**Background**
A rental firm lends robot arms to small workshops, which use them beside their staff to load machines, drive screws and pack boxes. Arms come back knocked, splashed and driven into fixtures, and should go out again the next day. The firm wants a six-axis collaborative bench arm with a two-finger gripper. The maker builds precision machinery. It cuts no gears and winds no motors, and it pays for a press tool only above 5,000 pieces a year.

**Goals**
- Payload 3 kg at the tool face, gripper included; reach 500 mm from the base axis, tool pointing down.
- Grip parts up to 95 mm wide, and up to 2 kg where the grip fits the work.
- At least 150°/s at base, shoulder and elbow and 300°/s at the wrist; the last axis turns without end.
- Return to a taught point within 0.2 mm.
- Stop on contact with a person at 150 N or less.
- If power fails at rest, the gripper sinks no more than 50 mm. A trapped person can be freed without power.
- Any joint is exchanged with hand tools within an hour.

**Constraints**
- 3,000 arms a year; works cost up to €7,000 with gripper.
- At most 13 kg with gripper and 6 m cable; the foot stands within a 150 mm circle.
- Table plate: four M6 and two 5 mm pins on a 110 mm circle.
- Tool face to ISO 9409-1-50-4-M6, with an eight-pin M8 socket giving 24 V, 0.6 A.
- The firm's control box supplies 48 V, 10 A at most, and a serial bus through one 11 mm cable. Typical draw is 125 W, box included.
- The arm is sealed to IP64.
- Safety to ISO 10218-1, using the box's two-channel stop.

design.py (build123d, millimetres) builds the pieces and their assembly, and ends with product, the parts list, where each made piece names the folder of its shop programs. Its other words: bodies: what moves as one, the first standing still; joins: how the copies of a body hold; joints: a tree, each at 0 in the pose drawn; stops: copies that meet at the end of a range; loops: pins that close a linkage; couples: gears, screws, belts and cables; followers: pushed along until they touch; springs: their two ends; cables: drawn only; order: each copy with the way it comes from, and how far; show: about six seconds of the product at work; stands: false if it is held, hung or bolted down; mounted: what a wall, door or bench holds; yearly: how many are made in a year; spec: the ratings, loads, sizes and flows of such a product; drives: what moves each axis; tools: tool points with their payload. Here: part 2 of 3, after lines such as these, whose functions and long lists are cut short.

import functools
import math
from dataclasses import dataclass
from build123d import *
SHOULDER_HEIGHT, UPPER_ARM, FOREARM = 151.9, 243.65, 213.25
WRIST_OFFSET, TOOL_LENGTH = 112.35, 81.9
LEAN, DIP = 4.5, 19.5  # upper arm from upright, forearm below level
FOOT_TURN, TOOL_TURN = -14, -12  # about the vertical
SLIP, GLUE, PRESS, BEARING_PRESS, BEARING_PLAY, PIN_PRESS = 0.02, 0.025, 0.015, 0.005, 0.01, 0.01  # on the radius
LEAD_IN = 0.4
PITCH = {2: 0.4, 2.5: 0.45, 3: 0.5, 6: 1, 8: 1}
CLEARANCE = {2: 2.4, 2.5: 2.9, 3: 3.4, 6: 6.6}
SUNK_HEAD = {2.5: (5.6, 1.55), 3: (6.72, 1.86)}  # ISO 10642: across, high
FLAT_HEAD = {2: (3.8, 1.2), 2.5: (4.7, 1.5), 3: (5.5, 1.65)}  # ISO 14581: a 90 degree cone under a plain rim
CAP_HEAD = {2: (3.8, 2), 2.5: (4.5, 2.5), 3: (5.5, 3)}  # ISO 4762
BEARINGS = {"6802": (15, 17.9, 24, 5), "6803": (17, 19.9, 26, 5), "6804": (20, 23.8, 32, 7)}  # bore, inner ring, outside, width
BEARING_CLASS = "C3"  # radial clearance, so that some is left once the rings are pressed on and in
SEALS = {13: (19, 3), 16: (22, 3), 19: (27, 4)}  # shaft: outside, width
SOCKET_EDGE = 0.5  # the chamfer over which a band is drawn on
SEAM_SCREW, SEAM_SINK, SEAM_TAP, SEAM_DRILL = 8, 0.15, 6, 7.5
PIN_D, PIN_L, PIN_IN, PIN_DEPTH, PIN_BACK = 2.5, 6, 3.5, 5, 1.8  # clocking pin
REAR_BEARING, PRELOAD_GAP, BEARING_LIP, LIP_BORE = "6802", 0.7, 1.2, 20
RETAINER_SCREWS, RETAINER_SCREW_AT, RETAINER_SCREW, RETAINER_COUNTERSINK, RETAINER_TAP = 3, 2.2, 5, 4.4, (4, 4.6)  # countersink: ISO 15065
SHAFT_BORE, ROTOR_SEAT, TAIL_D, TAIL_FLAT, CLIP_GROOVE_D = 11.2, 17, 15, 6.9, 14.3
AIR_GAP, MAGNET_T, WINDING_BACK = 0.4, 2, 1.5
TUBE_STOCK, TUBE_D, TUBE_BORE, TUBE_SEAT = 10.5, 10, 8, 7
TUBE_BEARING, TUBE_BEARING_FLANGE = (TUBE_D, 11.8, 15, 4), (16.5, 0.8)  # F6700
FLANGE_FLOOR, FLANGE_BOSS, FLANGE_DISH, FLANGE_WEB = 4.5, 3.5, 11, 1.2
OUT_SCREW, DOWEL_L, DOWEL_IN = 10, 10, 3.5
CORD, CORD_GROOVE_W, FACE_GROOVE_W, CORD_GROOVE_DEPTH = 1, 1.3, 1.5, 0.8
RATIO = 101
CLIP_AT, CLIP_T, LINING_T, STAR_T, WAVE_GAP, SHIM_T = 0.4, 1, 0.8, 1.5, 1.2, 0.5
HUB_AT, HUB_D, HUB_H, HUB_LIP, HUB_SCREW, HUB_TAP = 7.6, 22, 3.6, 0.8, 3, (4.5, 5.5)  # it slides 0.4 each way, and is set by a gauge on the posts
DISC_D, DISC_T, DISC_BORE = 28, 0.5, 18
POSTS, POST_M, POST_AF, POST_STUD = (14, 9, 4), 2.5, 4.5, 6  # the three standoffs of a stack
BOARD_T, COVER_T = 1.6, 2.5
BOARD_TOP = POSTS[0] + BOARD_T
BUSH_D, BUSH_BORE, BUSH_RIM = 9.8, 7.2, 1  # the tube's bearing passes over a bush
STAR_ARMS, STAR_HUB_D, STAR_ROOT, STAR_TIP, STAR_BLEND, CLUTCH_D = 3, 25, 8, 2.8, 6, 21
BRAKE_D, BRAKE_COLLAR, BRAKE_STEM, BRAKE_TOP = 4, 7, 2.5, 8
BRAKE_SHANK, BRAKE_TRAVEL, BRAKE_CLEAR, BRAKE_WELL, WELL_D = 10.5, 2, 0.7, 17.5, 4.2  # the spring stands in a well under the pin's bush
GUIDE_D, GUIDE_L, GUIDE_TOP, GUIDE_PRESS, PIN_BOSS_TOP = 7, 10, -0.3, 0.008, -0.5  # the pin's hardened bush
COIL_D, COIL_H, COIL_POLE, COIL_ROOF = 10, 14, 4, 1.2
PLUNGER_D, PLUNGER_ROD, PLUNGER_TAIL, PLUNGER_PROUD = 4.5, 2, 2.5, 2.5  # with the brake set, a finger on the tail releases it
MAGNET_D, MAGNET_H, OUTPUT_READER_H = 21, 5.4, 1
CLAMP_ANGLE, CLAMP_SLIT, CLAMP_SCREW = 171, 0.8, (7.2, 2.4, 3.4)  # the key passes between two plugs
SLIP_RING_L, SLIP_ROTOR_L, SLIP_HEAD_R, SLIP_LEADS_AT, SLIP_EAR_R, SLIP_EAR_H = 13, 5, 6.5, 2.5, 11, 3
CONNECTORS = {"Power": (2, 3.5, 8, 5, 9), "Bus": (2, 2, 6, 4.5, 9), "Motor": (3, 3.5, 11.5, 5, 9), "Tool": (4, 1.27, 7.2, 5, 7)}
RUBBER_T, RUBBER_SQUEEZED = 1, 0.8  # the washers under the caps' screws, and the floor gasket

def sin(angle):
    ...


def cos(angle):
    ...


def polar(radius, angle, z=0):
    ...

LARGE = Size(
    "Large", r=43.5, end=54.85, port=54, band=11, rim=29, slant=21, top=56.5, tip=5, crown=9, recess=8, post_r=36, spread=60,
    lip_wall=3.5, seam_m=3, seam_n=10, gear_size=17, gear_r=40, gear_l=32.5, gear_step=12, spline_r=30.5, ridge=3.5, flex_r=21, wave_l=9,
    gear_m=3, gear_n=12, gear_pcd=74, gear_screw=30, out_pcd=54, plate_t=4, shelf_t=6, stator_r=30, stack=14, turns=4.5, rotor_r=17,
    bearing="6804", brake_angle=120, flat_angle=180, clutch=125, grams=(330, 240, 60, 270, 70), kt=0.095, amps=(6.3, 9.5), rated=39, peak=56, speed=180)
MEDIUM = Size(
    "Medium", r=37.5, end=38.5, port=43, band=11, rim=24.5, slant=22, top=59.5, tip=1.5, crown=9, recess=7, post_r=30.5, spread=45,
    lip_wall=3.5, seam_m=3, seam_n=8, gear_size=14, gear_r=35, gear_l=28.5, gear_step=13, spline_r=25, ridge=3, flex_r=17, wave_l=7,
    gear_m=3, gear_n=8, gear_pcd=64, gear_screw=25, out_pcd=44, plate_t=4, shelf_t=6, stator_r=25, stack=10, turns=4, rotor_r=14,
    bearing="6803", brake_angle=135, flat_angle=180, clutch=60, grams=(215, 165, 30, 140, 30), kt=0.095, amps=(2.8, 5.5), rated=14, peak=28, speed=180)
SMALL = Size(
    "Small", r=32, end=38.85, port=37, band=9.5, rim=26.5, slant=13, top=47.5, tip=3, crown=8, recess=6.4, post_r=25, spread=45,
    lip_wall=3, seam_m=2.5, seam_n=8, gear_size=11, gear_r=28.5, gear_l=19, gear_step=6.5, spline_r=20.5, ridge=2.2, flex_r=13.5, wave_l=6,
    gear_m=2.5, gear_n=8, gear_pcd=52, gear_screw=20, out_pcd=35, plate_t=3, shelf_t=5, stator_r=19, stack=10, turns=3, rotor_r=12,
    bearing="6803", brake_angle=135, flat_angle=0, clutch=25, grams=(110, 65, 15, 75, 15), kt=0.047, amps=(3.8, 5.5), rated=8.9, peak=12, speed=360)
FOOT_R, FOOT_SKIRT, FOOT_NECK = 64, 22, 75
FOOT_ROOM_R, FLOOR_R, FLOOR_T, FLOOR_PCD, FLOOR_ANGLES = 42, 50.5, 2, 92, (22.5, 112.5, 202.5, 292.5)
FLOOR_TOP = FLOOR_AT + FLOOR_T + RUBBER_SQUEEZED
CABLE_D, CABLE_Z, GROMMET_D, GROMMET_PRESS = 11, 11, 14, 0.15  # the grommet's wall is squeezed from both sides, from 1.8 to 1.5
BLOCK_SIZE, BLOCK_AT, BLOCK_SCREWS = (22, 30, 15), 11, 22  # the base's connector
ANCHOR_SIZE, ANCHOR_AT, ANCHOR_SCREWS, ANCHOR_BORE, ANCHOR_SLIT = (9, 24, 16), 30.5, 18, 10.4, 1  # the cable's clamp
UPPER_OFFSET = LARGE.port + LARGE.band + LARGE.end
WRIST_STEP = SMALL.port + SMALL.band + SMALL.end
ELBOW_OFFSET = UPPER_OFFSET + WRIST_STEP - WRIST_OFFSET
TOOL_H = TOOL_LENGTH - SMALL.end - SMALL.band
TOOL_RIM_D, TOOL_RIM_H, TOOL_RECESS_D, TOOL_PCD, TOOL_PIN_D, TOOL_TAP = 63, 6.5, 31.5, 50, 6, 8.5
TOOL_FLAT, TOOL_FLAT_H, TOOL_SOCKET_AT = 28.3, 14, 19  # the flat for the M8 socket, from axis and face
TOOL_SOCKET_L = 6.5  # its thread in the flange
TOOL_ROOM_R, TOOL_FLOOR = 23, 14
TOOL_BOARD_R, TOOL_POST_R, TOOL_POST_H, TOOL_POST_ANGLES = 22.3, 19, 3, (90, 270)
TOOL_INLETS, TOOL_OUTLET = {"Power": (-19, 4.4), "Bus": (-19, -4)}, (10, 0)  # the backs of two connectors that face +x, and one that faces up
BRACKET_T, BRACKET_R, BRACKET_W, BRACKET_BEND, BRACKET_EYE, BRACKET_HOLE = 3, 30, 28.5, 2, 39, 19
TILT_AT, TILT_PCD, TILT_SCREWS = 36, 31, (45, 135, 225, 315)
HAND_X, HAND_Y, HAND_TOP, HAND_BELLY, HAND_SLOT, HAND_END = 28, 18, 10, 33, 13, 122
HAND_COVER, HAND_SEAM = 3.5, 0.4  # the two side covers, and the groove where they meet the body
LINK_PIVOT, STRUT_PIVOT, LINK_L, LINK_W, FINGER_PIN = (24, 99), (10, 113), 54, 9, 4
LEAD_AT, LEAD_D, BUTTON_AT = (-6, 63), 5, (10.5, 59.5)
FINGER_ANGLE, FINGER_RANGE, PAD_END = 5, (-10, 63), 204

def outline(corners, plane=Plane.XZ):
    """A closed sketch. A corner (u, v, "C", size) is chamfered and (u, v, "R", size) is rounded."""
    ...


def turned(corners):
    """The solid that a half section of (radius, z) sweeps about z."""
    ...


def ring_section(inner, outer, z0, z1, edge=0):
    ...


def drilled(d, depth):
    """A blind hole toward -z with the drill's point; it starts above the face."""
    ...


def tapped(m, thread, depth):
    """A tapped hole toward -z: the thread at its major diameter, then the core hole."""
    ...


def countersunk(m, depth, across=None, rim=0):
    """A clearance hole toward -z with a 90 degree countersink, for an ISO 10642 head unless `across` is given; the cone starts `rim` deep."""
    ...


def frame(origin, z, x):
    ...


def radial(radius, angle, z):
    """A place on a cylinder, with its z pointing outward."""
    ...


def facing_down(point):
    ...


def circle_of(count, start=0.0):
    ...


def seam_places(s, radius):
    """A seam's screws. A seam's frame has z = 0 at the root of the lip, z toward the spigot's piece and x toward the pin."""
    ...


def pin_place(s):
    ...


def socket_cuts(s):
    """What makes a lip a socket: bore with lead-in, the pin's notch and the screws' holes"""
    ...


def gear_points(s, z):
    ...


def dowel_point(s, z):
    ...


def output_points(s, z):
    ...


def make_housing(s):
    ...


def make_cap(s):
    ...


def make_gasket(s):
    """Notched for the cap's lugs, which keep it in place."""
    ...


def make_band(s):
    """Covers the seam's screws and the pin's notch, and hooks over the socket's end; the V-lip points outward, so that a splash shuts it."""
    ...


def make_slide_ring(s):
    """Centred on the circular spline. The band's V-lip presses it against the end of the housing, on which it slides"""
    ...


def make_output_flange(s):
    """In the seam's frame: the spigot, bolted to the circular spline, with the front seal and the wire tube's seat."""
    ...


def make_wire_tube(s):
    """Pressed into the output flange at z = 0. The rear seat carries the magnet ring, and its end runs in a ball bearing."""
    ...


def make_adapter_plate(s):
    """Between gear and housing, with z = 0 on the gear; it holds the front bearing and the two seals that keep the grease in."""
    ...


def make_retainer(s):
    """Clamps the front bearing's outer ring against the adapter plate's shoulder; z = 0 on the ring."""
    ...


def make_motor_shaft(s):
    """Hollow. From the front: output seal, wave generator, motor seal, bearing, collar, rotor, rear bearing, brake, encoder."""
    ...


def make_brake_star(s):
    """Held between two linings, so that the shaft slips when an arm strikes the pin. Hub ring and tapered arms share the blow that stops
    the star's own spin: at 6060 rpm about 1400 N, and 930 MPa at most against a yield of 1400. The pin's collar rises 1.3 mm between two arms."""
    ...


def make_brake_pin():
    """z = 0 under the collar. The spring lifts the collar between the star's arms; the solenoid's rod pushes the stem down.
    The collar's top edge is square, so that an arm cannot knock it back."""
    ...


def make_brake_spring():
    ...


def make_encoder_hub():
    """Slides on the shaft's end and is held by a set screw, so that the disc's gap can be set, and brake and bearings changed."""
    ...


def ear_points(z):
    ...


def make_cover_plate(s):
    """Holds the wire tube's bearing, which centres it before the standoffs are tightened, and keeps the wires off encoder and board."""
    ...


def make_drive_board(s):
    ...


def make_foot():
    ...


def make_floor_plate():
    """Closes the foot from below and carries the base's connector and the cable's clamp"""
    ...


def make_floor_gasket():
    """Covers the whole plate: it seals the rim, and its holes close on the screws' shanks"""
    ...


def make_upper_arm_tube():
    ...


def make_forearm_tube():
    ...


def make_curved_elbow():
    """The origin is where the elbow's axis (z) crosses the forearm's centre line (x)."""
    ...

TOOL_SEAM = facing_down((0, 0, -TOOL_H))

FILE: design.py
def make_tool_flange():
    """z = 0 is the tool face, with z pointing out of it and x toward the pin hole and the socket."""
    s = SMALL
    with BuildPart() as flange:
        revolve(outline([
            (0, -TOOL_RIM_H), (TOOL_RECESS_D / 2, -TOOL_RIM_H), (TOOL_RECESS_D / 2, 0, "C", LEAD_IN), (TOOL_RIM_D / 2, 0, "C", 1), (TOOL_RIM_D / 2, -TOOL_RIM_H),
            (s.r, -TOOL_RIM_H - 0.5), (s.r, -TOOL_H), (s.lip_r, -TOOL_H), (s.lip_r, -TOOL_H - s.lip, "C", SOCKET_EDGE), (TOOL_ROOM_R, -TOOL_H - s.lip),
            (TOOL_ROOM_R, -TOOL_FLOOR), (0, -TOOL_FLOOR)]), Axis.Z)
        add(TOOL_SEAM * socket_cuts(s), mode=Mode.SUBTRACT)
        with Locations(*(polar(TOOL_PCD / 2, angle) for angle in circle_of(4, 0.5))):
            add(tapped(6, TOOL_TAP, TOOL_TAP + 2.5), mode=Mode.SUBTRACT)
        with Locations((TOOL_PCD / 2, 0, 0)):
            add(drilled(TOOL_PIN_D, TOOL_RIM_H + 1), mode=Mode.SUBTRACT)
        with Locations((TOOL_FLAT, 0, -TOOL_SOCKET_AT)):
            Box(10, 2 * s.r, TOOL_FLAT_H, align=(Align.MIN, Align.CENTER, Align.CENTER), mode=Mode.SUBTRACT)
        with Locations(radial(TOOL_FLAT, 0, -TOOL_SOCKET_AT)):
            add(tapped(8, 8, 9.5), mode=Mode.SUBTRACT)
        with Locations(*(facing_down(polar(TOOL_POST_R, angle, -TOOL_FLOOR)) for angle in TOOL_POST_ANGLES)):
            add(tapped(POST_M, POST_STUD + 1, POST_STUD + 2.5), mode=Mode.SUBTRACT)
    return flange.part


def make_tool_board():
    """Makes the tool's 24 V and carries its inputs and outputs"""
    with BuildPart() as board:
        with BuildSketch():
            Circle(TOOL_BOARD_R)
            with Locations((TOOL_BOARD_R, 0)):
                RectangleRounded(7, 12, 1.5, mode=Mode.SUBTRACT)
            with Locations(*(polar(TOOL_POST_R, angle) for angle in TOOL_POST_ANGLES)):
                Circle(1.35, mode=Mode.SUBTRACT)
        extrude(amount=BOARD_T)
    return board.part


# ================================================================ Bought pieces
def make_screw(standard, m, length):
    head_d, head_h = {"ISO4762": CAP_HEAD, "ISO10642": SUNK_HEAD, "ISO14581": FLAT_HEAD, "ISO7380": {2.5: (4.7, 1.4), 3: (5.7, 1.65), 6: (10.5, 3.3)}}[standard][m]
    head = {"ISO4762": [(m / 2, 0), (head_d / 2, 0), (head_d / 2, head_h, "C", 0.2), (0, head_h)],
            "ISO7380": [(m / 2, 0), (head_d / 2, 0), (head_d / 2, 0.6 * head_h, "R", 0.5 * head_h), (0.26 * head_d, head_h), (0, head_h)],
            "ISO14581": [(m / 2, -head_h), (head_d / 2, (head_d - m) / 2 - head_h), (head_d / 2, 0), (0, 0)]
            }.get(standard, [(m / 2, -head_h), (head_d / 2, 0), (0, 0)])
    with BuildPart() as screw:
        revolve(outline([(0, -length), (m / 2, -length, "C", 0.12 * m), *head]), Axis.Z)
        with BuildSketch(Plane.XY.offset(head[-1][1])):
            RegularPolygon(m * (0.4 if standard == "ISO4762" else 0.32), 6, major_radius=False)
        extrude(amount=-0.6 * head_h, mode=Mode.SUBTRACT)
    return screw.part


def make_set_screw(m, length):
    with BuildPart() as screw:
        revolve(outline([(0, -length), (m / 2, -length, "C", m / 4), (m / 2, 0, "C", 0.1 * m), (0, 0)]), Axis.Z)
        with BuildSketch():
            RegularPolygon(0.225 * m, 6, major_radius=False)
        extrude(amount=-length / 2, mode=Mode.SUBTRACT)
    return screw.part


def make_ring(bore, outside, height):
    """Shims, washers, spacers, inserts and the code disc."""
    return turned(ring_section(bore / 2, outside / 2, 0, height))


def make_brake_lining():
    """A friction washer whose bore has the shaft's flat."""
    with BuildPart() as lining:
        with BuildSketch():
            Circle(CLUTCH_D / 2)
            Circle(TAIL_D / 2 + 0.05, mode=Mode.SUBTRACT)
            with Locations((TAIL_FLAT + 0.05, 0)):
                Rectangle(1, TAIL_D / 2, align=(Align.MIN, Align.CENTER))
        extrude(amount=LINING_T)
    return lining.part


CLAMP_SEAT = frame(CLAMP_SCREW, (0, 1, 0), (1, 0, 0))


def make_magnet_ring():
    """A closed ring below, a slit collar above."""
    with BuildPart() as ring:
        revolve(outline([(TUBE_D / 2 + SLIP, 0), *ring_section(TUBE_D / 2 + SLIP, MAGNET_D / 2, 0, MAGNET_H, 0.3)[1:]]), Axis.Z)
        with Locations((0, 0, 1)):
            Box(MAGNET_D, CLAMP_SLIT, MAGNET_H, align=(Align.MIN, Align.CENTER, Align.MIN), mode=Mode.SUBTRACT)
            Box(MAGNET_D, MAGNET_D, 0.3, align=(Align.MIN, Align.CENTER, Align.MIN), mode=Mode.SUBTRACT)
        with Locations(CLAMP_SEAT):
            Cylinder(CAP_HEAD[2][0] / 2 + 0.15, MAGNET_D, align=(Align.CENTER, Align.CENTER, Align.MIN), mode=Mode.SUBTRACT)
            Hole(CLEARANCE[2] / 2, CLAMP_SCREW[1])
            Hole(1, MAGNET_D)
    return ring.part


def make_guide_bush():
    """Hardened and ground, with a lead-in at z = 0. It spreads the brake pin's blow, which then presses on the casting with about 120 MPa."""
    bore, seat = BRAKE_D / 2, GUIDE_D / 2
    return turned([(bore, 0), (seat - 0.2, 0), (seat, 1), (seat, GUIDE_L), (bore, GUIDE_L, "C", 0.3)])


def make_dowel(d, length):
    return turned([(0, 0), (d / 2, 0, "C", d / 10), (d / 2, length, "C", d / 10), (0, length)])


def make_bearing_ring(sizes, inner, flange=None):
    bore, split, outside, width = sizes
    balls = lambda r, depth: [(r, width / 2 - depth), (r - depth, width / 2), (r, width / 2 + depth)]
    if inner:
        return turned([(bore / 2, 0, "C", 0.3), (split / 2, 0), *balls(split / 2, 0.45), (split / 2, width), (bore / 2, width, "C", 0.3)])
    top = [(outside / 2, width - flange[1]), (flange[0] / 2, width - flange[1]), (flange[0] / 2, width)] if flange else [(outside / 2, width, "C", 0.3)]
    return turned([(split / 2 + 0.25, 0), (outside / 2, 0, "C", 0.3), *top, (split / 2 + 0.25, width), *balls(split / 2 + 0.25, 0.6)[::-1]])


def make_shaft_seal(shaft):
    lip, case, width = shaft / 2, SEALS[shaft][0] / 2, SEALS[shaft][1]
    return turned([(lip + 0.8, 0), (case, 0, "C", 0.3), (case, width, "C", 0.3), (case - 0.9, width), (case - 0.9, 0.9), (lip + 1.3, 0.9),
                   (lip + 0.7, width - 0.5), (lip, width - 0.5), (lip, width - 1)])


def o_ring_bore(s):
    return 2 * (s.flex_r + 0.7 - CORD_GROOVE_DEPTH)


def flange_ring_bore(s):
    return 2 * s.groove_r - CORD


def make_o_ring(bore):
    with BuildPart() as ring:
        Torus((bore + CORD) / 2, CORD / 2)
    return ring.part


def make_wave_washer(bore, outside, gap):
    strip, angles = 0.3, range(0, 351, 10)
    heights = [(gap + 0.2 - strip) * (1 + cos(3 * angle + 90)) / 2 - 0.1 for angle in angles]
    edges = [Edge.make_spline([polar(d / 2, angle, z) for angle, z in zip(angles, heights)]) for d in (bore, outside)]
    with BuildPart() as washer:
        add(Solid.extrude(Face.make_surface_from_curves(*edges), (0, 0, strip)))
    return washer.part


def make_circlip():
    with BuildPart() as clip:
        with BuildSketch():
            with Locations((-0.4, 0)):
                Circle(CLIP_GROOVE_D / 2 + 1.9)
            with Locations((8.7, -2.1), (8.7, 2.1)):
                Circle(1.7)
                Circle(0.75, mode=Mode.SUBTRACT)
            Circle(CLIP_GROOVE_D / 2, mode=Mode.SUBTRACT)
            Rectangle(12, 1, align=(Align.MIN, Align.CENTER), mode=Mode.SUBTRACT)
        extrude(amount=CLIP_T)
    return clip.part


def standoff_thread(length):
    return min(length - 0.8, POST_STUD)


def make_standoff(length):
    with BuildPart() as post:
        with BuildSketch():
            RegularPolygon(POST_AF / 2, 6, major_radius=False, rotation=30)
        extrude(amount=length)
        revolve(outline([(0, -POST_STUD), (POST_M / 2, -POST_STUD, "C", 0.3), (POST_M / 2, 0), (0, 0)]), Axis.Z)
        with Locations((0, 0, length)):
            Hole(POST_M / 2, standoff_thread(length))
    return post.part


def race_ridge(s, gap):
    """The crossed roller raceway between the gear's two races, as (radius, z) going back."""
    r, z = s.spline_r + gap, (s.z_out + s.gear_step + s.z_gear - 2.5) / 2
    return [(r, z - s.ridge), (r + s.ridge, z), (r, z + s.ridge)]


def make_gear_ring(s):
    """The gear's fixed part: outer race and hat-shaped flexspline."""
    front, diaphragm = s.z_out + s.gear_step, s.z_gear - 1.5
    with BuildPart() as ring:
        revolve(outline([(s.spline_r + 0.1, front), (s.gear_r - SLIP, front, "C", 0.4), (s.gear_r - SLIP, s.z_gear, "C", 0.5), (s.spline_r + 0.1, s.z_gear),
                         (s.spline_r + 0.1, diaphragm + 0.6), (s.flex_r, diaphragm + 0.6), (s.flex_r, s.z_wave), (s.flex_r + 0.6, s.z_wave), (s.flex_r + 0.6, diaphragm),
                         (s.spline_r + 0.1, diaphragm), *race_ridge(s, 0.1)[::-1]]), Axis.Z)
        with Locations(*gear_points(s, s.z_gear)):
            Hole(CLEARANCE[s.gear_m] / 2)
        with Locations(dowel_point(s, s.z_gear)):
            Hole(PIN_D / 2 + 0.02, 5)
    return ring.part


def make_gear_output(s):
    """The gear's turning part: circular spline and inner race."""
    bore, teeth_end = s.flex_r + 0.7, s.z_wave + s.wave_l
    with BuildPart() as output:
        revolve(outline([(bore, s.z_out, "C", 0.4), (s.spline_r, s.z_out, "C", 0.3), *race_ridge(s, 0), (s.spline_r, s.z_gear - 2.5),
                         (bore + 1, s.z_gear - 2.5), (bore + 1, teeth_end), (bore, teeth_end)]), Axis.Z)
        with Locations(*map(facing_down, output_points(s, s.z_out))):
            Hole(s.gear_m / 2, 7)
    return output.part


def make_wave_generator(s):
    """The cam with its thin ball bearing."""
    bore, r, z0, z1 = s.wave_d / 2, s.flex_r - 0.05, s.z_wave, s.z_wave + s.wave_l
    return turned([(bore, z0), (r - 3.5, z0), (r - 3.5, z0 + 1), (r - 1, z0 + 1), (r - 1, z0), (r, z0),
                   (r, z1), (r - 1, z1), (r - 1, z1 - 1), (r - 3.5, z1 - 1), (r - 3.5, z1), (bore, z1, "C", 0.2)])


def make_stator(s):
    """The lamination stack with twelve coils; z = 0 at the stack's front."""
    inner, outer = s.rotor_r + AIR_GAP, s.stator_r - WINDING_BACK
    with BuildPart() as stator:
        revolve(outline(ring_section(inner, s.stator_r - GLUE, 0, s.stack, 0.2)), Axis.Z)
        with BuildSketch(Plane.XY.offset(-s.turns)):
            Circle(outer)
            Circle(inner + 0.8, mode=Mode.SUBTRACT)
            with PolarLocations(outer, 12, start_angle=15):
                Rectangle(2 * (outer - inner), 0.6, mode=Mode.SUBTRACT)
        extrude(amount=s.stack + 2 * s.turns)
    return stator.part


def make_rotor(s):
    """A steel ring with ten magnets."""
    with BuildPart() as rotor:
        with BuildSketch():
            Circle(s.rotor_r)
            Circle(ROTOR_SEAT / 2, mode=Mode.SUBTRACT)
            with PolarLocations(s.rotor_r, 10):
                Rectangle(2 * MAGNET_T, 0.8, mode=Mode.SUBTRACT)
        extrude(amount=s.stack)
    return rotor.part


def make_mouth_bush():
    """Bonded in at each end of a wire tube, where it rounds the wires' way; z = 0 under its rim."""
    bore, seat = BUSH_BORE / 2, TUBE_BORE / 2 - GLUE
    return turned([(bore, -BUSH_RIM, "R", 0.6), (BUSH_D / 2, -BUSH_RIM, "C", 0.3), (BUSH_D / 2, 0), (seat, 0), (seat, FLANGE_WEB), (bore, FLANGE_WEB)])


def make_brake_coil():
    """The solenoid's can with winding and pole; z = 0 on the board. The pole lies under the plunger, so current draws this down."""
    rod, room, tail, roof = PLUNGER_ROD / 2 + 0.1, PLUNGER_D / 2 + 0.05, PLUNGER_TAIL / 2 + 0.05, COIL_H - COIL_ROOF
    return turned([(rod, 0), (COIL_D / 2, 0), (COIL_D / 2, COIL_H, "C", 0.8), (tail, COIL_H), (tail, roof), (room, roof), (room, COIL_POLE), (rod, COIL_POLE)])


def make_brake_plunger():
    """In the coil's frame, drawn down on the pole: push rod, armature, and the tail that stands out of the can."""
    end, shoulder, top = BRAKE_TOP - BOARD_TOP, COIL_H - COIL_ROOF - BRAKE_TRAVEL, COIL_H + PLUNGER_PROUD - BRAKE_TRAVEL
    return turned([(0, end), (PLUNGER_ROD / 2, end, "C", 0.2), (PLUNGER_ROD / 2, COIL_POLE), (PLUNGER_D / 2, COIL_POLE), (PLUNGER_D / 2, shoulder),
                   (PLUNGER_TAIL / 2, shoulder), (PLUNGER_TAIL / 2, top, "C", 0.3), (0, top)])


def make_reader(length, width, height):
    with BuildPart() as chip:
        Box(length, width, height, align=(Align.CENTER, Align.CENTER, Align.MIN))
    return chip.part


def pole_offsets(kind):
    poles, pitch = CONNECTORS[kind][:2]
    return [(k - (poles - 1) / 2) * pitch for k in range(poles)]


def pole_rows(kind):
    return [side * CONNECTORS[kind][1] / 2 for side in (-1, 1)] if kind == "Tool" else [0]


def make_connector(kind):
    """A shrouded socket with its plug in; a rib keys the plug. Power and bus plugs pass through a wire tube, the tool's through the M8 socket's hole."""
    _, pitch, length, width, height = CONNECTORS[kind]
    with BuildPart() as pair:
        Box(width, length, 0.6 * height, align=(Align.CENTER, Align.CENTER, Align.MIN))
        Box(width - 2, length - 1.8, height, align=(Align.CENTER, Align.CENTER, Align.MIN))
        with Locations((-width / 2 + 0.6, 0, 0)):
            Box(1, 1.4, height - 1, align=(Align.CENTER, Align.CENTER, Align.MIN))
        with Locations(*((x, y, height) for x in pole_rows(kind) for y in pole_offsets(kind))):
            Box(0.6 * pitch, 0.6 * pitch, 1, mode=Mode.SUBTRACT)
    return pair.part


def make_slip_rotor():
    """Wrist 3's wire tube turns it by its rubber sleeve; z = 0 on the cover plate."""
    end, sleeve = -SLIP_RING_L, TUBE_BORE / 2 + 0.2
    return turned([(0, end - SLIP_ROTOR_L), (sleeve, end - SLIP_ROTOR_L, "C", 0.6), (sleeve, end - 0.1), (2, end - 0.1), (2, -2), (0, -2)])


def make_slip_stator():
    """A capsule that hangs in the wire tube from two ears, which bridge the tube's bearing; z = 0 on the cover plate."""
    clear, top, body = TUBE_BEARING_FLANGE[1] + 0.5, SLIP_LEADS_AT + 1.5, TUBE_BORE / 2 - 0.3
    with BuildPart() as stator:
        with BuildSketch():
            SlotCenterToCenter(2 * SLIP_EAR_R, 4.6)
            with Locations(*ear_points(0)):
                Circle(CLEARANCE[2] / 2, mode=Mode.SUBTRACT)
        extrude(amount=SLIP_EAR_H)
        Cylinder(TUBE_BEARING_FLANGE[0] / 2 + 0.3, 2 * clear, mode=Mode.SUBTRACT)
        revolve(outline([(0, -1.9), (2.05, -1.9), (2.05, -SLIP_RING_L), (body, -SLIP_RING_L), (body, clear), (SLIP_HEAD_R, clear), (SLIP_HEAD_R, top, "C", 0.4), (0, top)]), Axis.Z)
    return stator.part


def make_grommet():
    """Snaps into the foot's wall and is squeezed between wall and cable; z points outward, and the flange's back follows the foot."""
    seat, inside = GROMMET_D / 2 + GROMMET_PRESS, FOOT_ROOM_R - FOOT_R - 0.7
    with BuildPart() as grommet:
        with BuildSketch():
            RectangleRounded(17, 17, 4)
        extrude(amount=1.5, both=True)
        with Locations((0, 0, -FOOT_R)):
            Cylinder(FOOT_R, FOOT_R, rotation=(0, 90, 0), mode=Mode.SUBTRACT)
        revolve(outline([(0, inside - 2), (seat - 0.6, inside - 2), (seat + 0.4, inside), (seat, inside), (seat, 0), (0, 0)]), Axis.Z)
        Cylinder(CABLE_D / 2 - GROMMET_PRESS, 60, mode=Mode.SUBTRACT)
    return grommet.part


def make_cable_clamp():
    """A block that is slit on one side; the screw through the slit draws it 0.6 into the cable's sheath."""
    level = CABLE_Z - FLOOR_TOP
    with BuildPart() as clamp:
        Box(*ANCHOR_SIZE, align=(Align.CENTER, Align.CENTER, Align.MIN))
        chamfer(clamp.edges().filter_by(Axis.X).group_by(Axis.Z)[-1], 1)
        with Locations((0, 0, level)):
            Cylinder(ANCHOR_BORE / 2, 2 * ANCHOR_SIZE[0], rotation=(0, 90, 0), mode=Mode.SUBTRACT)
            Box(2 * ANCHOR_SIZE[0], ANCHOR_SIZE[1], ANCHOR_SLIT, align=(Align.CENTER, Align.MIN, Align.CENTER), mode=Mode.SUBTRACT)
        with Locations(*(facing_down((0, side * ANCHOR_SCREWS / 2, 0)) for side in (-1, 1))):
            Hole(CLEARANCE[2.5] / 2, level + ANCHOR_SLIT / 2)
            Hole(1.25)
    return clamp.part


def make_base_connector():
    with BuildPart() as block:
        Box(*BLOCK_SIZE, align=(Align.CENTER, Align.CENTER, Align.MIN))
        chamfer(block.edges().group_by(Axis.Z)[-1], 1.5)
        with Locations(*(facing_down((0, side * BLOCK_SCREWS / 2, 0)) for side in (-1, 1))):
            Hole(1.25, 7)
    return block.part


def make_tool_socket():
    """M8 x 1 panel socket; z points outward from the flat."""
    return turned([(0, -TOOL_SOCKET_L), (4, -TOOL_SOCKET_L, "C", 0.5), (4, 0), (5.2, 0), (5.2, 1.5), (4, 1.5), (4, 7, "C", 0.4), (2.8, 7), (2.8, 3), (0, 3)])


PLUG_NUT, PLUG_KNEE, PLUG_WAY, PLUG_L = (2, 8.5), 14, Vector(0.53, -0.85, 0).normalized(), 25
BOOT_WAY, BOOT_L = Vector(0.42, -0.25, 0.87).normalized(), 24


def make_tool_plug():
    """The gripper's angled M8 plug, in the socket's frame."""
    with BuildPart() as plug:
        revolve(outline([(0, PLUG_NUT[1]), (5, PLUG_NUT[1], "C", 0.5), (5, PLUG_KNEE + 5, "R", 2), (0, PLUG_KNEE + 5)]), Axis.Z)
        add(Plane((0, 0, PLUG_KNEE), z_dir=PLUG_WAY) * turned([(0, 0), (4.6, 0), (4.3, PLUG_L, "C", 0.6), (0, PLUG_L)]))
    return plug.part


def make_plug_nut():
    """The plug's fluted coupling nut, in the socket's frame."""
    with BuildPart() as nut:
        revolve(outline(ring_section(4, 5, *PLUG_NUT)), Axis.Z)
        with PolarLocations(5.1, 18):
            Cylinder(0.4, 4 * PLUG_NUT[1], mode=Mode.SUBTRACT)
    return nut.part


def make_lead_boot():
    with BuildPart() as boot:
        revolve(outline([(0, 0), (7.5, 0), (7.5, 5, "R", 2), (0, 5)]), Axis.Z)
        add(Plane((0, 0, 2.5), z_dir=BOOT_WAY) * turned([(0, 0), (4.8, 0), (3.3, BOOT_L), (0, BOOT_L)]))
    return boot.part


def tilt_places(x):
    """The screws that hold the gripper's tilt, on both sides."""
    return [Rot(0, 0, turn) * frame((x, TILT_PCD / 2 * cos(a), TILT_AT + TILT_PCD / 2 * sin(a)), (1, 0, 0), (0, 0, 1)) for turn in (0, 180) for a in TILT_SCREWS]


def make_gripper_bracket():
    outer = HAND_X + BRACKET_T
    bend = [(outer, 0, "R", BRACKET_BEND + BRACKET_T), (outer, HAND_TOP), (HAND_X, HAND_TOP), (HAND_X, BRACKET_T, "R", BRACKET_BEND)]
    with BuildPart() as bracket:
        revolve(outline([(0, -4), (TOOL_RECESS_D / 2 - SLIP, -4, "C", 0.6), (TOOL_RECESS_D / 2 - SLIP, 0), (BRACKET_R, 0), (BRACKET_R, BRACKET_T), (0, BRACKET_T)]), Axis.Z)
        extrude(outline([*bend, *((-x, *rest) for x, *rest in bend[::-1])]), amount=BRACKET_W / 2, both=True)
        with BuildSketch(Plane.YZ.offset(HAND_X), Plane.YZ.offset(-outer)) as cheek:
            with Locations((0, HAND_TOP)):
                Rectangle(BRACKET_W, TILT_AT - HAND_TOP, align=(Align.CENTER, Align.MIN))
            with Locations((0, TILT_AT)):
                Circle(BRACKET_EYE / 2)
                fillet(cheek.vertices().group_by(Axis.Y)[1], 8)
                Circle(BRACKET_HOLE / 2, mode=Mode.SUBTRACT)
                with PolarLocations(TILT_PCD / 2, 12, start_angle=15):
                    Circle(1.6, mode=Mode.SUBTRACT)
        extrude(amount=BRACKET_T)
        with Locations(*(polar(TOOL_PCD / 2, angle, BRACKET_T) for angle in circle_of(4, 0.5))):
            Hole(CLEARANCE[6] / 2, BRACKET_T)
        with Locations(facing_down((TOOL_PCD / 2, 0, 0))):
            Hole(TOOL_PIN_D / 2 - PIN_PRESS, BRACKET_T)
    return bracket.part

def make_gripper_body():
    side = [(HAND_X, HAND_TOP, "R", 8), (HAND_X, 78, "R", 20), (HAND_BELLY, 92, "R", 12), (HAND_BELLY, 106, "R", 10), (14, HAND_END, "R", 12)]
    profile = outline([*side, *((-x, *rest) for x, *rest in side[::-1])], Plane.XY)
    with BuildPart() as body:
        extrude(Plane.XZ * profile, amount=HAND_Y, both=True)
        chamfer([edge for face in body.faces().filter_by(Plane.XZ) for edge in face.edges()], 2)
        with BuildSketch(*(Plane.XZ.offset(way * (HAND_Y - HAND_COVER)) for way in (-1, 1))):
            add(profile)
            offset(amount=-HAND_SEAM, mode=Mode.SUBTRACT)
        extrude(amount=HAND_SEAM / 2, both=True, mode=Mode.SUBTRACT)
        with Locations((0, 0, LINK_PIVOT[1] - 9)):
            Box(4 * HAND_X, 2 * HAND_SLOT, 50, align=(Align.CENTER, Align.CENTER, Align.MIN), mode=Mode.SUBTRACT)
        with Locations(*((way * x, 0, z) for x, z in (LINK_PIVOT, STRUT_PIVOT) for way in (-1, 1))):
            Cylinder(FINGER_PIN / 2 + 0.04, 2 * HAND_Y - 2, rotation=(90, 0, 0), mode=Mode.SUBTRACT)
        with Locations(*tilt_places(HAND_X)):
            Hole(1.5, 7)
        with Locations(frame((HAND_X, *BUTTON_AT), (1, 0, 0), (0, 0, 1))):
            add(turned([(0, -1), (6.5, -1), (6.5, 2, "C", 0.5), (5.2, 2), (5.2, 6.5, "R", 2), (0, 6.5)]))  # the button in its collar
    return body.part


def make_finger_bar(geared):
    """A bar of the fingers' parallelogram, hanging along z from its pivot; the inner one has the drive's sector."""
    with BuildPart() as bar:
        with BuildSketch(Plane.XZ):
            SlotCenterPoint((0, LINK_L / 2), (0, LINK_L), LINK_W)
            if geared:
                Polygon((0, 0), *(tuple(polar(STRUT_PIVOT[0] - 0.3, angle))[:2] for angle in range(160, 261, 10)), align=None)
        extrude(amount=HAND_SLOT - 0.3, both=True)
        with Locations((0, 0, LINK_L)):
            Box(2 * LINK_W, 16.6, 34, mode=Mode.SUBTRACT)
            Cylinder(FINGER_PIN / 2, 2 * HAND_SLOT - 2, rotation=(90, 0, 0))
        Cylinder(FINGER_PIN / 2, 2 * HAND_Y - 2.4, rotation=(90, 0, 0))
    return bar.part


def make_finger_cover():
    """The black touch plate on an outer bar."""
    with BuildPart() as cover:
        with BuildSketch(Plane.YZ.offset(LINK_W / 2)):
            with Locations((0, TOUCH_AT)):
                RectangleRounded(*TOUCH_SIZE, 5)
        extrude(amount=TOUCH_T)
    return cover.part


def make_finger_switch():
    """The bright fork round the touch plate, which stops the hand when it is pressed."""
    (width, length), rim = TOUCH_SIZE, SWITCH_RIM
    with BuildPart() as fork:
        with BuildSketch(Plane.YZ.offset(LINK_W / 2)):
            with Locations((0, TOUCH_AT - rim / 2)):
                RectangleRounded(width + 2 * rim, length + rim, 1)
            with Locations((0, TOUCH_AT + length / 2)):
                RectangleRounded(width + 0.6, 2 * length + 0.6, 5.3, mode=Mode.SUBTRACT)
        extrude(amount=TOUCH_T)
    return fork.part


def make_cover_rivet():
    return turned([(0, 0), (1.2, 0), (1.2, 0.6, "R", 0.5), (0, 0.6)])


TOUCH_T, TOUCH_AT, TOUCH_SIZE, SWITCH_RIM = 1.5, 30, (15, 44), 3.5
TOUCH_RIVETS = [frame((LINK_W / 2 + TOUCH_T, y, z), (1, 0, 0), (0, 0, 1)) for y in (-3.5, 3.5) for z in (12.5, 25.5)]
KNUCKLE = (LINK_PIVOT[0] - STRUT_PIVOT[0], LINK_PIVOT[1] - STRUT_PIVOT[1])  # outer from inner pivot
TIP_END, PAD_BACK, PAD_SCREWS = 7, 5, (12.5, 24)  # from the fingertip's inner pivot
TONGUE_T, TONGUE_W, TONGUE_EYE, INSERT_D, INSERT_L = 2.5, 13, 23, 4, 6


def pad_places(x):
    return [frame((x, 0, z), (1, 0, 0), (0, 0, 1)) for z in PAD_SCREWS]


def make_fingertip():
    with BuildPart() as tip:
        with BuildSketch(Plane.XZ):
            SlotCenterPoint((KNUCKLE[0] / 2, KNUCKLE[1] / 2), KNUCKLE, LINK_W)
            Polygon((0, 0), KNUCKLE, (KNUCKLE[0] + 3, KNUCKLE[1] + 4), (KNUCKLE[0] - 2, TIP_END), (0, TIP_END), align=None)
            with Locations((0, 0), KNUCKLE):
                Circle(FINGER_PIN / 2 + 0.04, mode=Mode.SUBTRACT)
        extrude(amount=8, both=True)
    return tip.part


def make_finger_tongue():
    with BuildPart() as tongue:
        with BuildSketch(Plane.YZ.offset(PAD_BACK)):
            with Locations((0, TONGUE_EYE)):
                Circle(TONGUE_W / 2)
                Rectangle(TONGUE_W, TONGUE_EYE - TIP_END, align=(Align.CENTER, Align.MAX))
        extrude(amount=TONGUE_T)
        with Locations(*pad_places(PAD_BACK + TONGUE_T)):
            add(countersunk(3, TONGUE_T + 1), mode=Mode.SUBTRACT)
    return tongue.part


def make_finger_pad():
    """Made to suit the work, and screwed to the gripper's tongue."""
    end = PAD_END - STRUT_PIVOT[1] - LINK_L
    side = [(13.5, TIP_END + 0.4, "R", 1), (13.5, end - 17), (18.5, end - 17, "R", 2), (18.5, end, "R", 1)]
    with BuildPart() as pad:
        extrude(outline([*side, *((-y, *rest) for y, *rest in side[::-1])], Plane.YZ), amount=PAD_BACK, both=True)
        with Locations(*pad_places(PAD_BACK)):
            Hole(INSERT_D / 2, INSERT_L + 1)
    return pad.part


# ================================================================ The list of pieces
GREY, BLUE, BRIGHT = "#67635f paint", "#7db7dc plastic", "aluminium"
STEEL, PLASTIC = dict(material="steel", finish="steel"), dict(material="PA6", finish="black plastic")
SPRINGY = dict(material="spring steel", finish="blackened steel", flexible=True)
PIECES, SHAPES, PLACES, BODIES, JOINS = {}, {}, {}, {"foot": []}, []


def made(name, material, finish, maker, *sizes, **more):
    PIECES[name] = {"folder": name.lower().replace(" ", "_"), "material": material, "finish": finish, **more}
    SHAPES[name] = functools.partial(maker, *sizes)


def bought(name, sold_as, maker, *sizes, **more):
    PIECES[name] = {"bought": sold_as, **more}
    SHAPES[name] = functools.partial(maker, *sizes)


def screw(standard, m, length, **more):
    name = f"{dict(ISO4762='Cap', ISO7380='Button', ISO10642='Countersunk')[standard]} screw M{m}x{length}"
    bought(name, f"{standard} M{m}x{length}", make_screw, standard, m, length, **more)
    return name


def thread(male, m, start, end):
    return {"male": male, "d": m, "pitch": PITCH[m], "from": list(start), "to": list(end)}


for s in (LARGE, MEDIUM, SMALL):
    n = s.name
    made(f"{n} housing", "aluminium A380", GREY, make_housing, s)
    made(f"{n} cap", "PP", BLUE, make_cap, s)
    made(f"{n} cap gasket", "foam", "black rubber", make_gasket, s)
    made(f"{n} band", "rubber NBR", "black rubber", make_band, s)
    made(f"{n} slide ring", "PTFE", "dark grey plastic", make_slide_ring, s)
    made(f"{n} output flange", *(("steel C45", "blackened steel") if s is LARGE else ("aluminium 6061-T6", BRIGHT)), make_output_flange, s)
    made(f"{n} wire tube", "aluminium 6061-T6", BRIGHT, make_wire_tube, s)
    made(f"{n} adapter plate", "aluminium 6061-T6", BRIGHT, make_adapter_plate, s)
    made(f"{n} motor shaft", "alloy steel 42CrMo4", "steel", make_motor_shaft, s)
    made(f"{n} brake star", "stainless steel 420", "stainless steel", make_brake_star, s)
    made(f"{n} cover plate", "aluminium 5052-H32", BRIGHT, make_cover_plate, s)
    made(f"{n} drive board", "FR4", "green plastic", make_drive_board, s)
    gear = f"strain wave reducer size {s.gear_size}, hat type, high torque, {RATIO}:1, with crossed roller bearing, {2 * s.gear_r:g} x {s.gear_l}"
    bought(f"{n} flexspline", gear, make_gear_ring, s, material="steel", finish="steel", grams=s.grams[0])
    bought(f"{n} circular spline", gear, make_gear_output, s, material="steel", finish="steel", grams=s.grams[1],
           threads=[thread(False, s.gear_m, p, p + Vector(0, 0, 7)) for p in output_points(s, s.z_out)])
    bought(f"{n} wave generator", gear, make_wave_generator, s, material="steel", finish="steel", grams=s.grams[2])
    motor = f"frameless servo motor {2 * s.stator_r} x {s.stack}, 48 V, {s.kt} N m/A, {s.amps[0]} A lasting, {s.amps[1]} A peak"
    bought(f"{n} stator", motor, make_stator, s, material="steel", finish="copper", grams=s.grams[3])
    bought(f"{n} rotor", motor, make_rotor, s, material="steel", finish="blackened steel", grams=s.grams[4])
    bought(f"{n} O-ring", f"ORING {o_ring_bore(s):g}x{CORD}", make_o_ring, o_ring_bore(s))
    bought(f"{n} flange O-ring", f"ORING {flange_ring_bore(s):g}x{CORD}", make_o_ring, flange_ring_bore(s))
    bought(f"{n} brake wave spring", f"nested wave spring 15.3 x {CLUTCH_D}, {s.clutch} N at {WAVE_GAP} mm", make_wave_washer, 15.3, CLUTCH_D, WAVE_GAP, **SPRINGY)
    for name, shaft in (("motor seal", s.land_d), ("output seal", s.nose_d)):
        bought(f"{n} {name}", "shaft seal {} x {} x {}, NBR".format(shaft, *SEALS[shaft]), make_shaft_seal, shaft, material="rubber NBR", finish="black rubber", grams=1.5)
for ring, inner in (("inner", True), ("outer", False)):
    for number, sizes in BEARINGS.items():
        bought(f"Bearing {number} {ring} ring", f"ball bearing {number} {BEARING_CLASS}, {sizes[0]} x {sizes[2]} x {sizes[3]}", make_bearing_ring, sizes, inner, **STEEL)
    bought(f"Bearing F6700 {ring} ring", "flanged ball bearing F6700-2RS, 10 x 15 x 4", make_bearing_ring, TUBE_BEARING, inner, TUBE_BEARING_FLANGE, grams=1, **STEEL)
for use, m, length in (("Seam", 2.5, SEAM_SCREW), ("Seam", 3, SEAM_SCREW), ("Retainer", 2, RETAINER_SCREW)):
    bought(f"{use} screw M{m}x{length}", f"countersunk screw ISO 14581 M{m} x {length}, class 8.8", make_screw, "ISO14581", m, length,
           material="bolt steel 23MnB4", finish="zinc steel", threads=[thread(True, m, (0, 0, -FLAT_HEAD[m][1]), (0, 0, -length))])
for s in (LARGE, SMALL):  # the elbow has the wrists' bearing
    made(f"Retainer {s.bearing}", "stainless steel 304", "stainless steel", make_retainer, s)

made("Foot", "aluminium 6061-T6", BRIGHT, make_foot)
made("Floor plate", "stainless steel 304", "stainless steel", make_floor_plate)
made("Floor gasket", "rubber EPDM", "black rubber", make_floor_gasket)
made("Upper arm tube", "aluminium 6061-T6", BRIGHT, make_upper_arm_tube)
made("Forearm tube", "aluminium 6061-T6", BRIGHT, make_forearm_tube)
made("Curved elbow", "aluminium A356", GREY, make_curved_elbow)
made("Tool flange", "aluminium 6061-T6", BRIGHT, make_tool_flange)
made("Tool board", "FR4", "green plastic", make_tool_board)
made("Brake pin", "case-hardening steel 16MnCr5", "steel", make_brake_pin)
made("Brake spring", "spring steel", "steel", make_brake_spring)
made("Encoder hub", "aluminium 6061-T6", BRIGHT, make_encoder_hub)
made("Finger pad", "PLA", "#f0561e plastic", make_finger_pad)

bought("Seam pin", f"ISO2338 {PIN_D}x{PIN_L}", make_dowel, PIN_D, PIN_L)
bought("Gear dowel", f"ISO2338 {PIN_D}x{DOWEL_L}", make_dowel, PIN_D, DOWEL_L)
bought("Tool dowel", f"ISO2338 {TOOL_PIN_D}x8", make_dowel, TOOL_PIN_D, 8)
bought("Preload washer", f"wave spring washer 19.5 x 23.5, 20 N at {PRELOAD_GAP} mm", make_wave_washer, 19.5, 23.5, PRELOAD_GAP, **SPRINGY)
bought("Circlip", "circlip DIN 471 15 x 1", make_circlip, **SPRINGY)
bought("Brake bush", f"hardened jig bush {BRAKE_D} x {GUIDE_D} x {GUIDE_L}, ground, outside n6, 60 HRC", make_guide_bush, material="bearing steel 100Cr6", finish="steel")
bought("Brake shim", "shim ring DIN 988 15 x 21 x 0.5", make_ring, 15.1, CLUTCH_D, SHIM_T, **STEEL)
bought("Brake lining", "friction washer 15 x 21 x 0.8 with D bore, steel with an organic lining, dry friction 0.35", make_brake_lining, material="steel", finish="#5a4632 plastic", grams=0.6)
SOLENOID = "push solenoid 48 V for board mounting, stroke 2 mm, through plunger; pushes 1.3 N in a 50 ms pulse, holds 3 N at 0.5 W"
bought("Brake coil", SOLENOID, make_brake_coil, grams=6, **STEEL)
bought("Brake plunger", SOLENOID, make_brake_plunger, grams=1.3, **STEEL)
bought("Hub set screw", f"ISO4026 M2x{HUB_SCREW}", make_set_screw, 2, HUB_SCREW)
bought("Sealing washer", "sealing washer 2.5 x 5 x 1, EPDM", make_ring, POST_M, 5, RUBBER_T, material="rubber EPDM", finish="black rubber")
bought("Mouth bush", "wire bushing 8 x 7.2", make_mouth_bush, **PLASTIC)
bought("Code disc", "reflective encoder code disc 28 mm", make_ring, DISC_BORE, DISC_D, DISC_T, material="stainless steel 304", finish="chrome")
bought("Motor encoder reader", "reflective optical encoder reader 3.3 V", make_reader, 4, 4, 1.5, grams=0.1, **PLASTIC)
bought("Magnet ring", "absolute encoder magnet ring 21 x 10, on a clamping hub", make_magnet_ring, material="steel", finish="blackened steel", grams=7,
       threads=[thread(False, 2, *((CLAMP_SCREW[0], y, CLAMP_SCREW[2]) for y in (-CLAMP_SLIT / 2, -6)))])
bought("Output encoder reader", "magnetic absolute encoder reader 3.3 V", make_reader, 4, 4, OUTPUT_READER_H, grams=0.1, **PLASTIC)
for length in POSTS:
    bought(f"Standoff {length}", f"hexagon standoff M2.5 x {length}, male and female", make_standoff, length, material="brass C360", finish="nickel",
           threads=[thread(True, POST_M, (0, 0, 0), (0, 0, -POST_STUD)), thread(False, POST_M, (0, 0, length), (0, 0, length - standoff_thread(length)))])
for kind, rating, colour in (("Power", "10 A", "white"), ("Bus", "2 A", "green"), ("Motor", "10 A", "#e8dfc0"), ("Tool", "1 A", "white")):
    sold_as = f"keyed plug and board socket, {CONNECTORS[kind][0] * len(pole_rows(kind))} poles, {rating}"
    bought(f"{kind} connector", sold_as, make_connector, kind, material="PA6", finish=f"{colour} plastic", grams=1)
    if kind in TOOL_INLETS:
        bought(f"{kind} side connector", sold_as + ", side entry", make_connector, kind, material="PA6", finish=f"{colour} plastic", grams=1)
bought("Slip ring stator", "capsule slip ring with flange, 4 circuits, 2 A", make_slip_stator, grams=3, **PLASTIC)
bought("Slip ring rotor", "capsule slip ring with flange, 4 circuits, 2 A", make_slip_rotor, material="rubber NBR", finish="black rubber", grams=2)
bought("Board spacer", "spacer 2.7 x 5 x 3", make_ring, 2.7, 5, TOOL_POST_H, material="brass C360", finish="nickel")
bought("Cable grommet", "sealing grommet for 11 mm cable", make_grommet, material="rubber NBR", finish="black rubber")
bought("Cable clamp", "cable clamp for 11 mm cable, holds 150 N", make_cable_clamp, material="PA6-GF30", finish="black plastic",
       threads=[thread(False, 2.5, *((0, side * ANCHOR_SCREWS / 2, z) for z in (CABLE_Z - FLOOR_TOP + ANCHOR_SLIT / 2, ANCHOR_SIZE[2]))) for side in (-1, 1)])
bought("Base connector", "connector block, 48 V 15 A and bus", make_base_connector, grams=20, **PLASTIC,
       threads=[thread(False, 2.5, (0, side * BLOCK_SCREWS / 2, 0), (0, side * BLOCK_SCREWS / 2, 7)) for side in (-1, 1)])
bought("Tool socket", "M8 panel socket, 8 poles", make_tool_socket, material="brass C360", finish="nickel", grams=5,
       threads=[thread(True, 8, (0, 0, 0), (0, 0, -TOOL_SOCKET_L)), thread(True, 8, (0, 0, 2), (0, 0, 7))])
bought("Tool plug", "M8 angled plug, 8 poles", make_tool_plug, material="PVC", finish="#3f9a3a plastic", grams=6)
bought("Tool plug nut", "M8 angled plug, 8 poles", make_plug_nut, material="brass C360", finish="nickel", threads=[thread(False, 8, (0, 0, 2), (0, 0, 7))])
bought("Gripper bracket", "tilting gripper bracket for ISO 9409-1-50-4-M6", make_gripper_bracket, material="stainless steel 304", finish="stainless steel", grams=110)
HAND = "two-finger servo gripper with motor and lead screw, 110 mm, 40 N, 2 kg, 24 V"
bought("Gripper body", HAND, make_gripper_body, material="aluminium 6061-T6", finish=BRIGHT, grams=370,
       threads=[thread(False, 3, place.position, (place * Pos(0, 0, -7)).position) for place in tilt_places(HAND_X)])
bought("Lead boot", HAND, make_lead_boot, grams=4, **PLASTIC)
bought("Finger strut", HAND, make_finger_bar, True, material="aluminium 6061-T6", finish="black paint", grams=25)
bought("Finger link", HAND, make_finger_bar, False, material="aluminium 6061-T6", finish="black paint", grams=19)
bought("Finger switch", HAND, make_finger_switch, material="stainless steel 304", finish="stainless steel", grams=3)
bought("Finger cover", HAND, make_finger_cover, grams=2, **PLASTIC)
bought("Cover rivet", HAND, make_cover_rivet, material="stainless steel 304", finish="stainless steel")
bought("Fingertip", HAND, make_fingertip, material="aluminium 6061-T6", finish="black paint", grams=14)
bought("Finger tongue", HAND, make_finger_tongue, grams=6, **STEEL)
bought("Pad insert", f"INSERT M3x{INSERT_L}", make_ring, 3, INSERT_D, -INSERT_L)


# ================================================================ Where everything stands
def put(name, place, body):
    """Stands a copy in the product and gives its name."""
    PLACES.setdefault(name, []).append(place)
    copy = f"{name}-{len(PLACES[name])}"
    BODIES.setdefault(body, []).append(copy)
    return copy


def copies(name):
    shape = SHAPES[name]()
    return [place * shape for place in PLACES[name]]


def join(how, to, *pieces):
    JOINS.extend([piece, to, how] for piece in pieces)


def way(place, direction=(0, 0, 1)):
    """A direction of a place's own, in the product."""
    return (place * Pos(direction)).position - place.position


def step(pieces, side=None, travel=40):
    pieces = [pieces] if isinstance(pieces, str) else list(pieces)
    return {"put": pieces} if side is None else {"put": pieces, "from": list(side), "travel": travel}


def aside(name, steps, side, travel):
    """Builds a group aside, then puts it in."""
    return [{"group": name, "steps": steps}, step(f"@{name}", side, travel)]


X, Y, Z = Vector(1, 0, 0), Vector(0, 1, 0), Vector(0, 0, 1)
UP, FORE = Vector(sin(LEAN), 0, cos(LEAN)), Vector(cos(DIP), 0, -sin(DIP))
AT_BASE = Z * SHOULDER_HEIGHT
AT_SHOULDER = AT_BASE + Y * UPPER_OFFSET
AT_ELBOW = AT_SHOULDER + UP * UPPER_ARM
AT_BEND = AT_ELBOW - Y * ELBOW_OFFSET
AT_WRIST_1 = AT_BEND + FORE * FOREARM
AT_WRIST_2 = AT_WRIST_1 + Y * WRIST_STEP
AT_WRIST_3 = AT_WRIST_2 + X * WRIST_STEP
AT_TOOL = AT_WRIST_3 - Z * TOOL_LENGTH
FOOT, BEND, TOOL = Rot(0, 0, FOOT_TURN), frame(AT_BEND, Y, FORE), frame(AT_TOOL, -Z, polar(1, TOOL_TURN - 90))
HINGES, COUPLES, FOLLOWERS, DRIVES, STOPS, SPRINGS = [], [], [], [], [], []


def hinge(name, on, moves, at, axis, **more):
    HINGES.append({"name": name, "type": "hinge", "on": on, "moves": moves, "at": list(at), "axis": list(axis), **more})


def seam_pin(s, seam, spigot, body):
    """Presses the clocking pin into a spigot."""
    place = seam * pin_place(s) * Pos(0, 0, -PIN_IN)
    pin = put("Seam pin", place, body)
    join("press", spigot, pin)
    return step(pin, way(place), 10)


def close_seam(s, seam, body):
    """The steps that screw a seam together and stretch the band over it; its V-lip ends on the slide ring, or on a tube's collar."""
    places = seam_places(s, s.lip_r - SEAM_SINK)
    screws = [step(put(f"Seam screw M{s.seam_m}x{SEAM_SCREW}", seam * place, body), way(seam * place), 12) for place in places]
    band = put(f"{s.name} band", seam, body)
    return [*screws, {"put": [band], "in_place": "opened"}]  # a closed ring, stretched and drawn along the limb
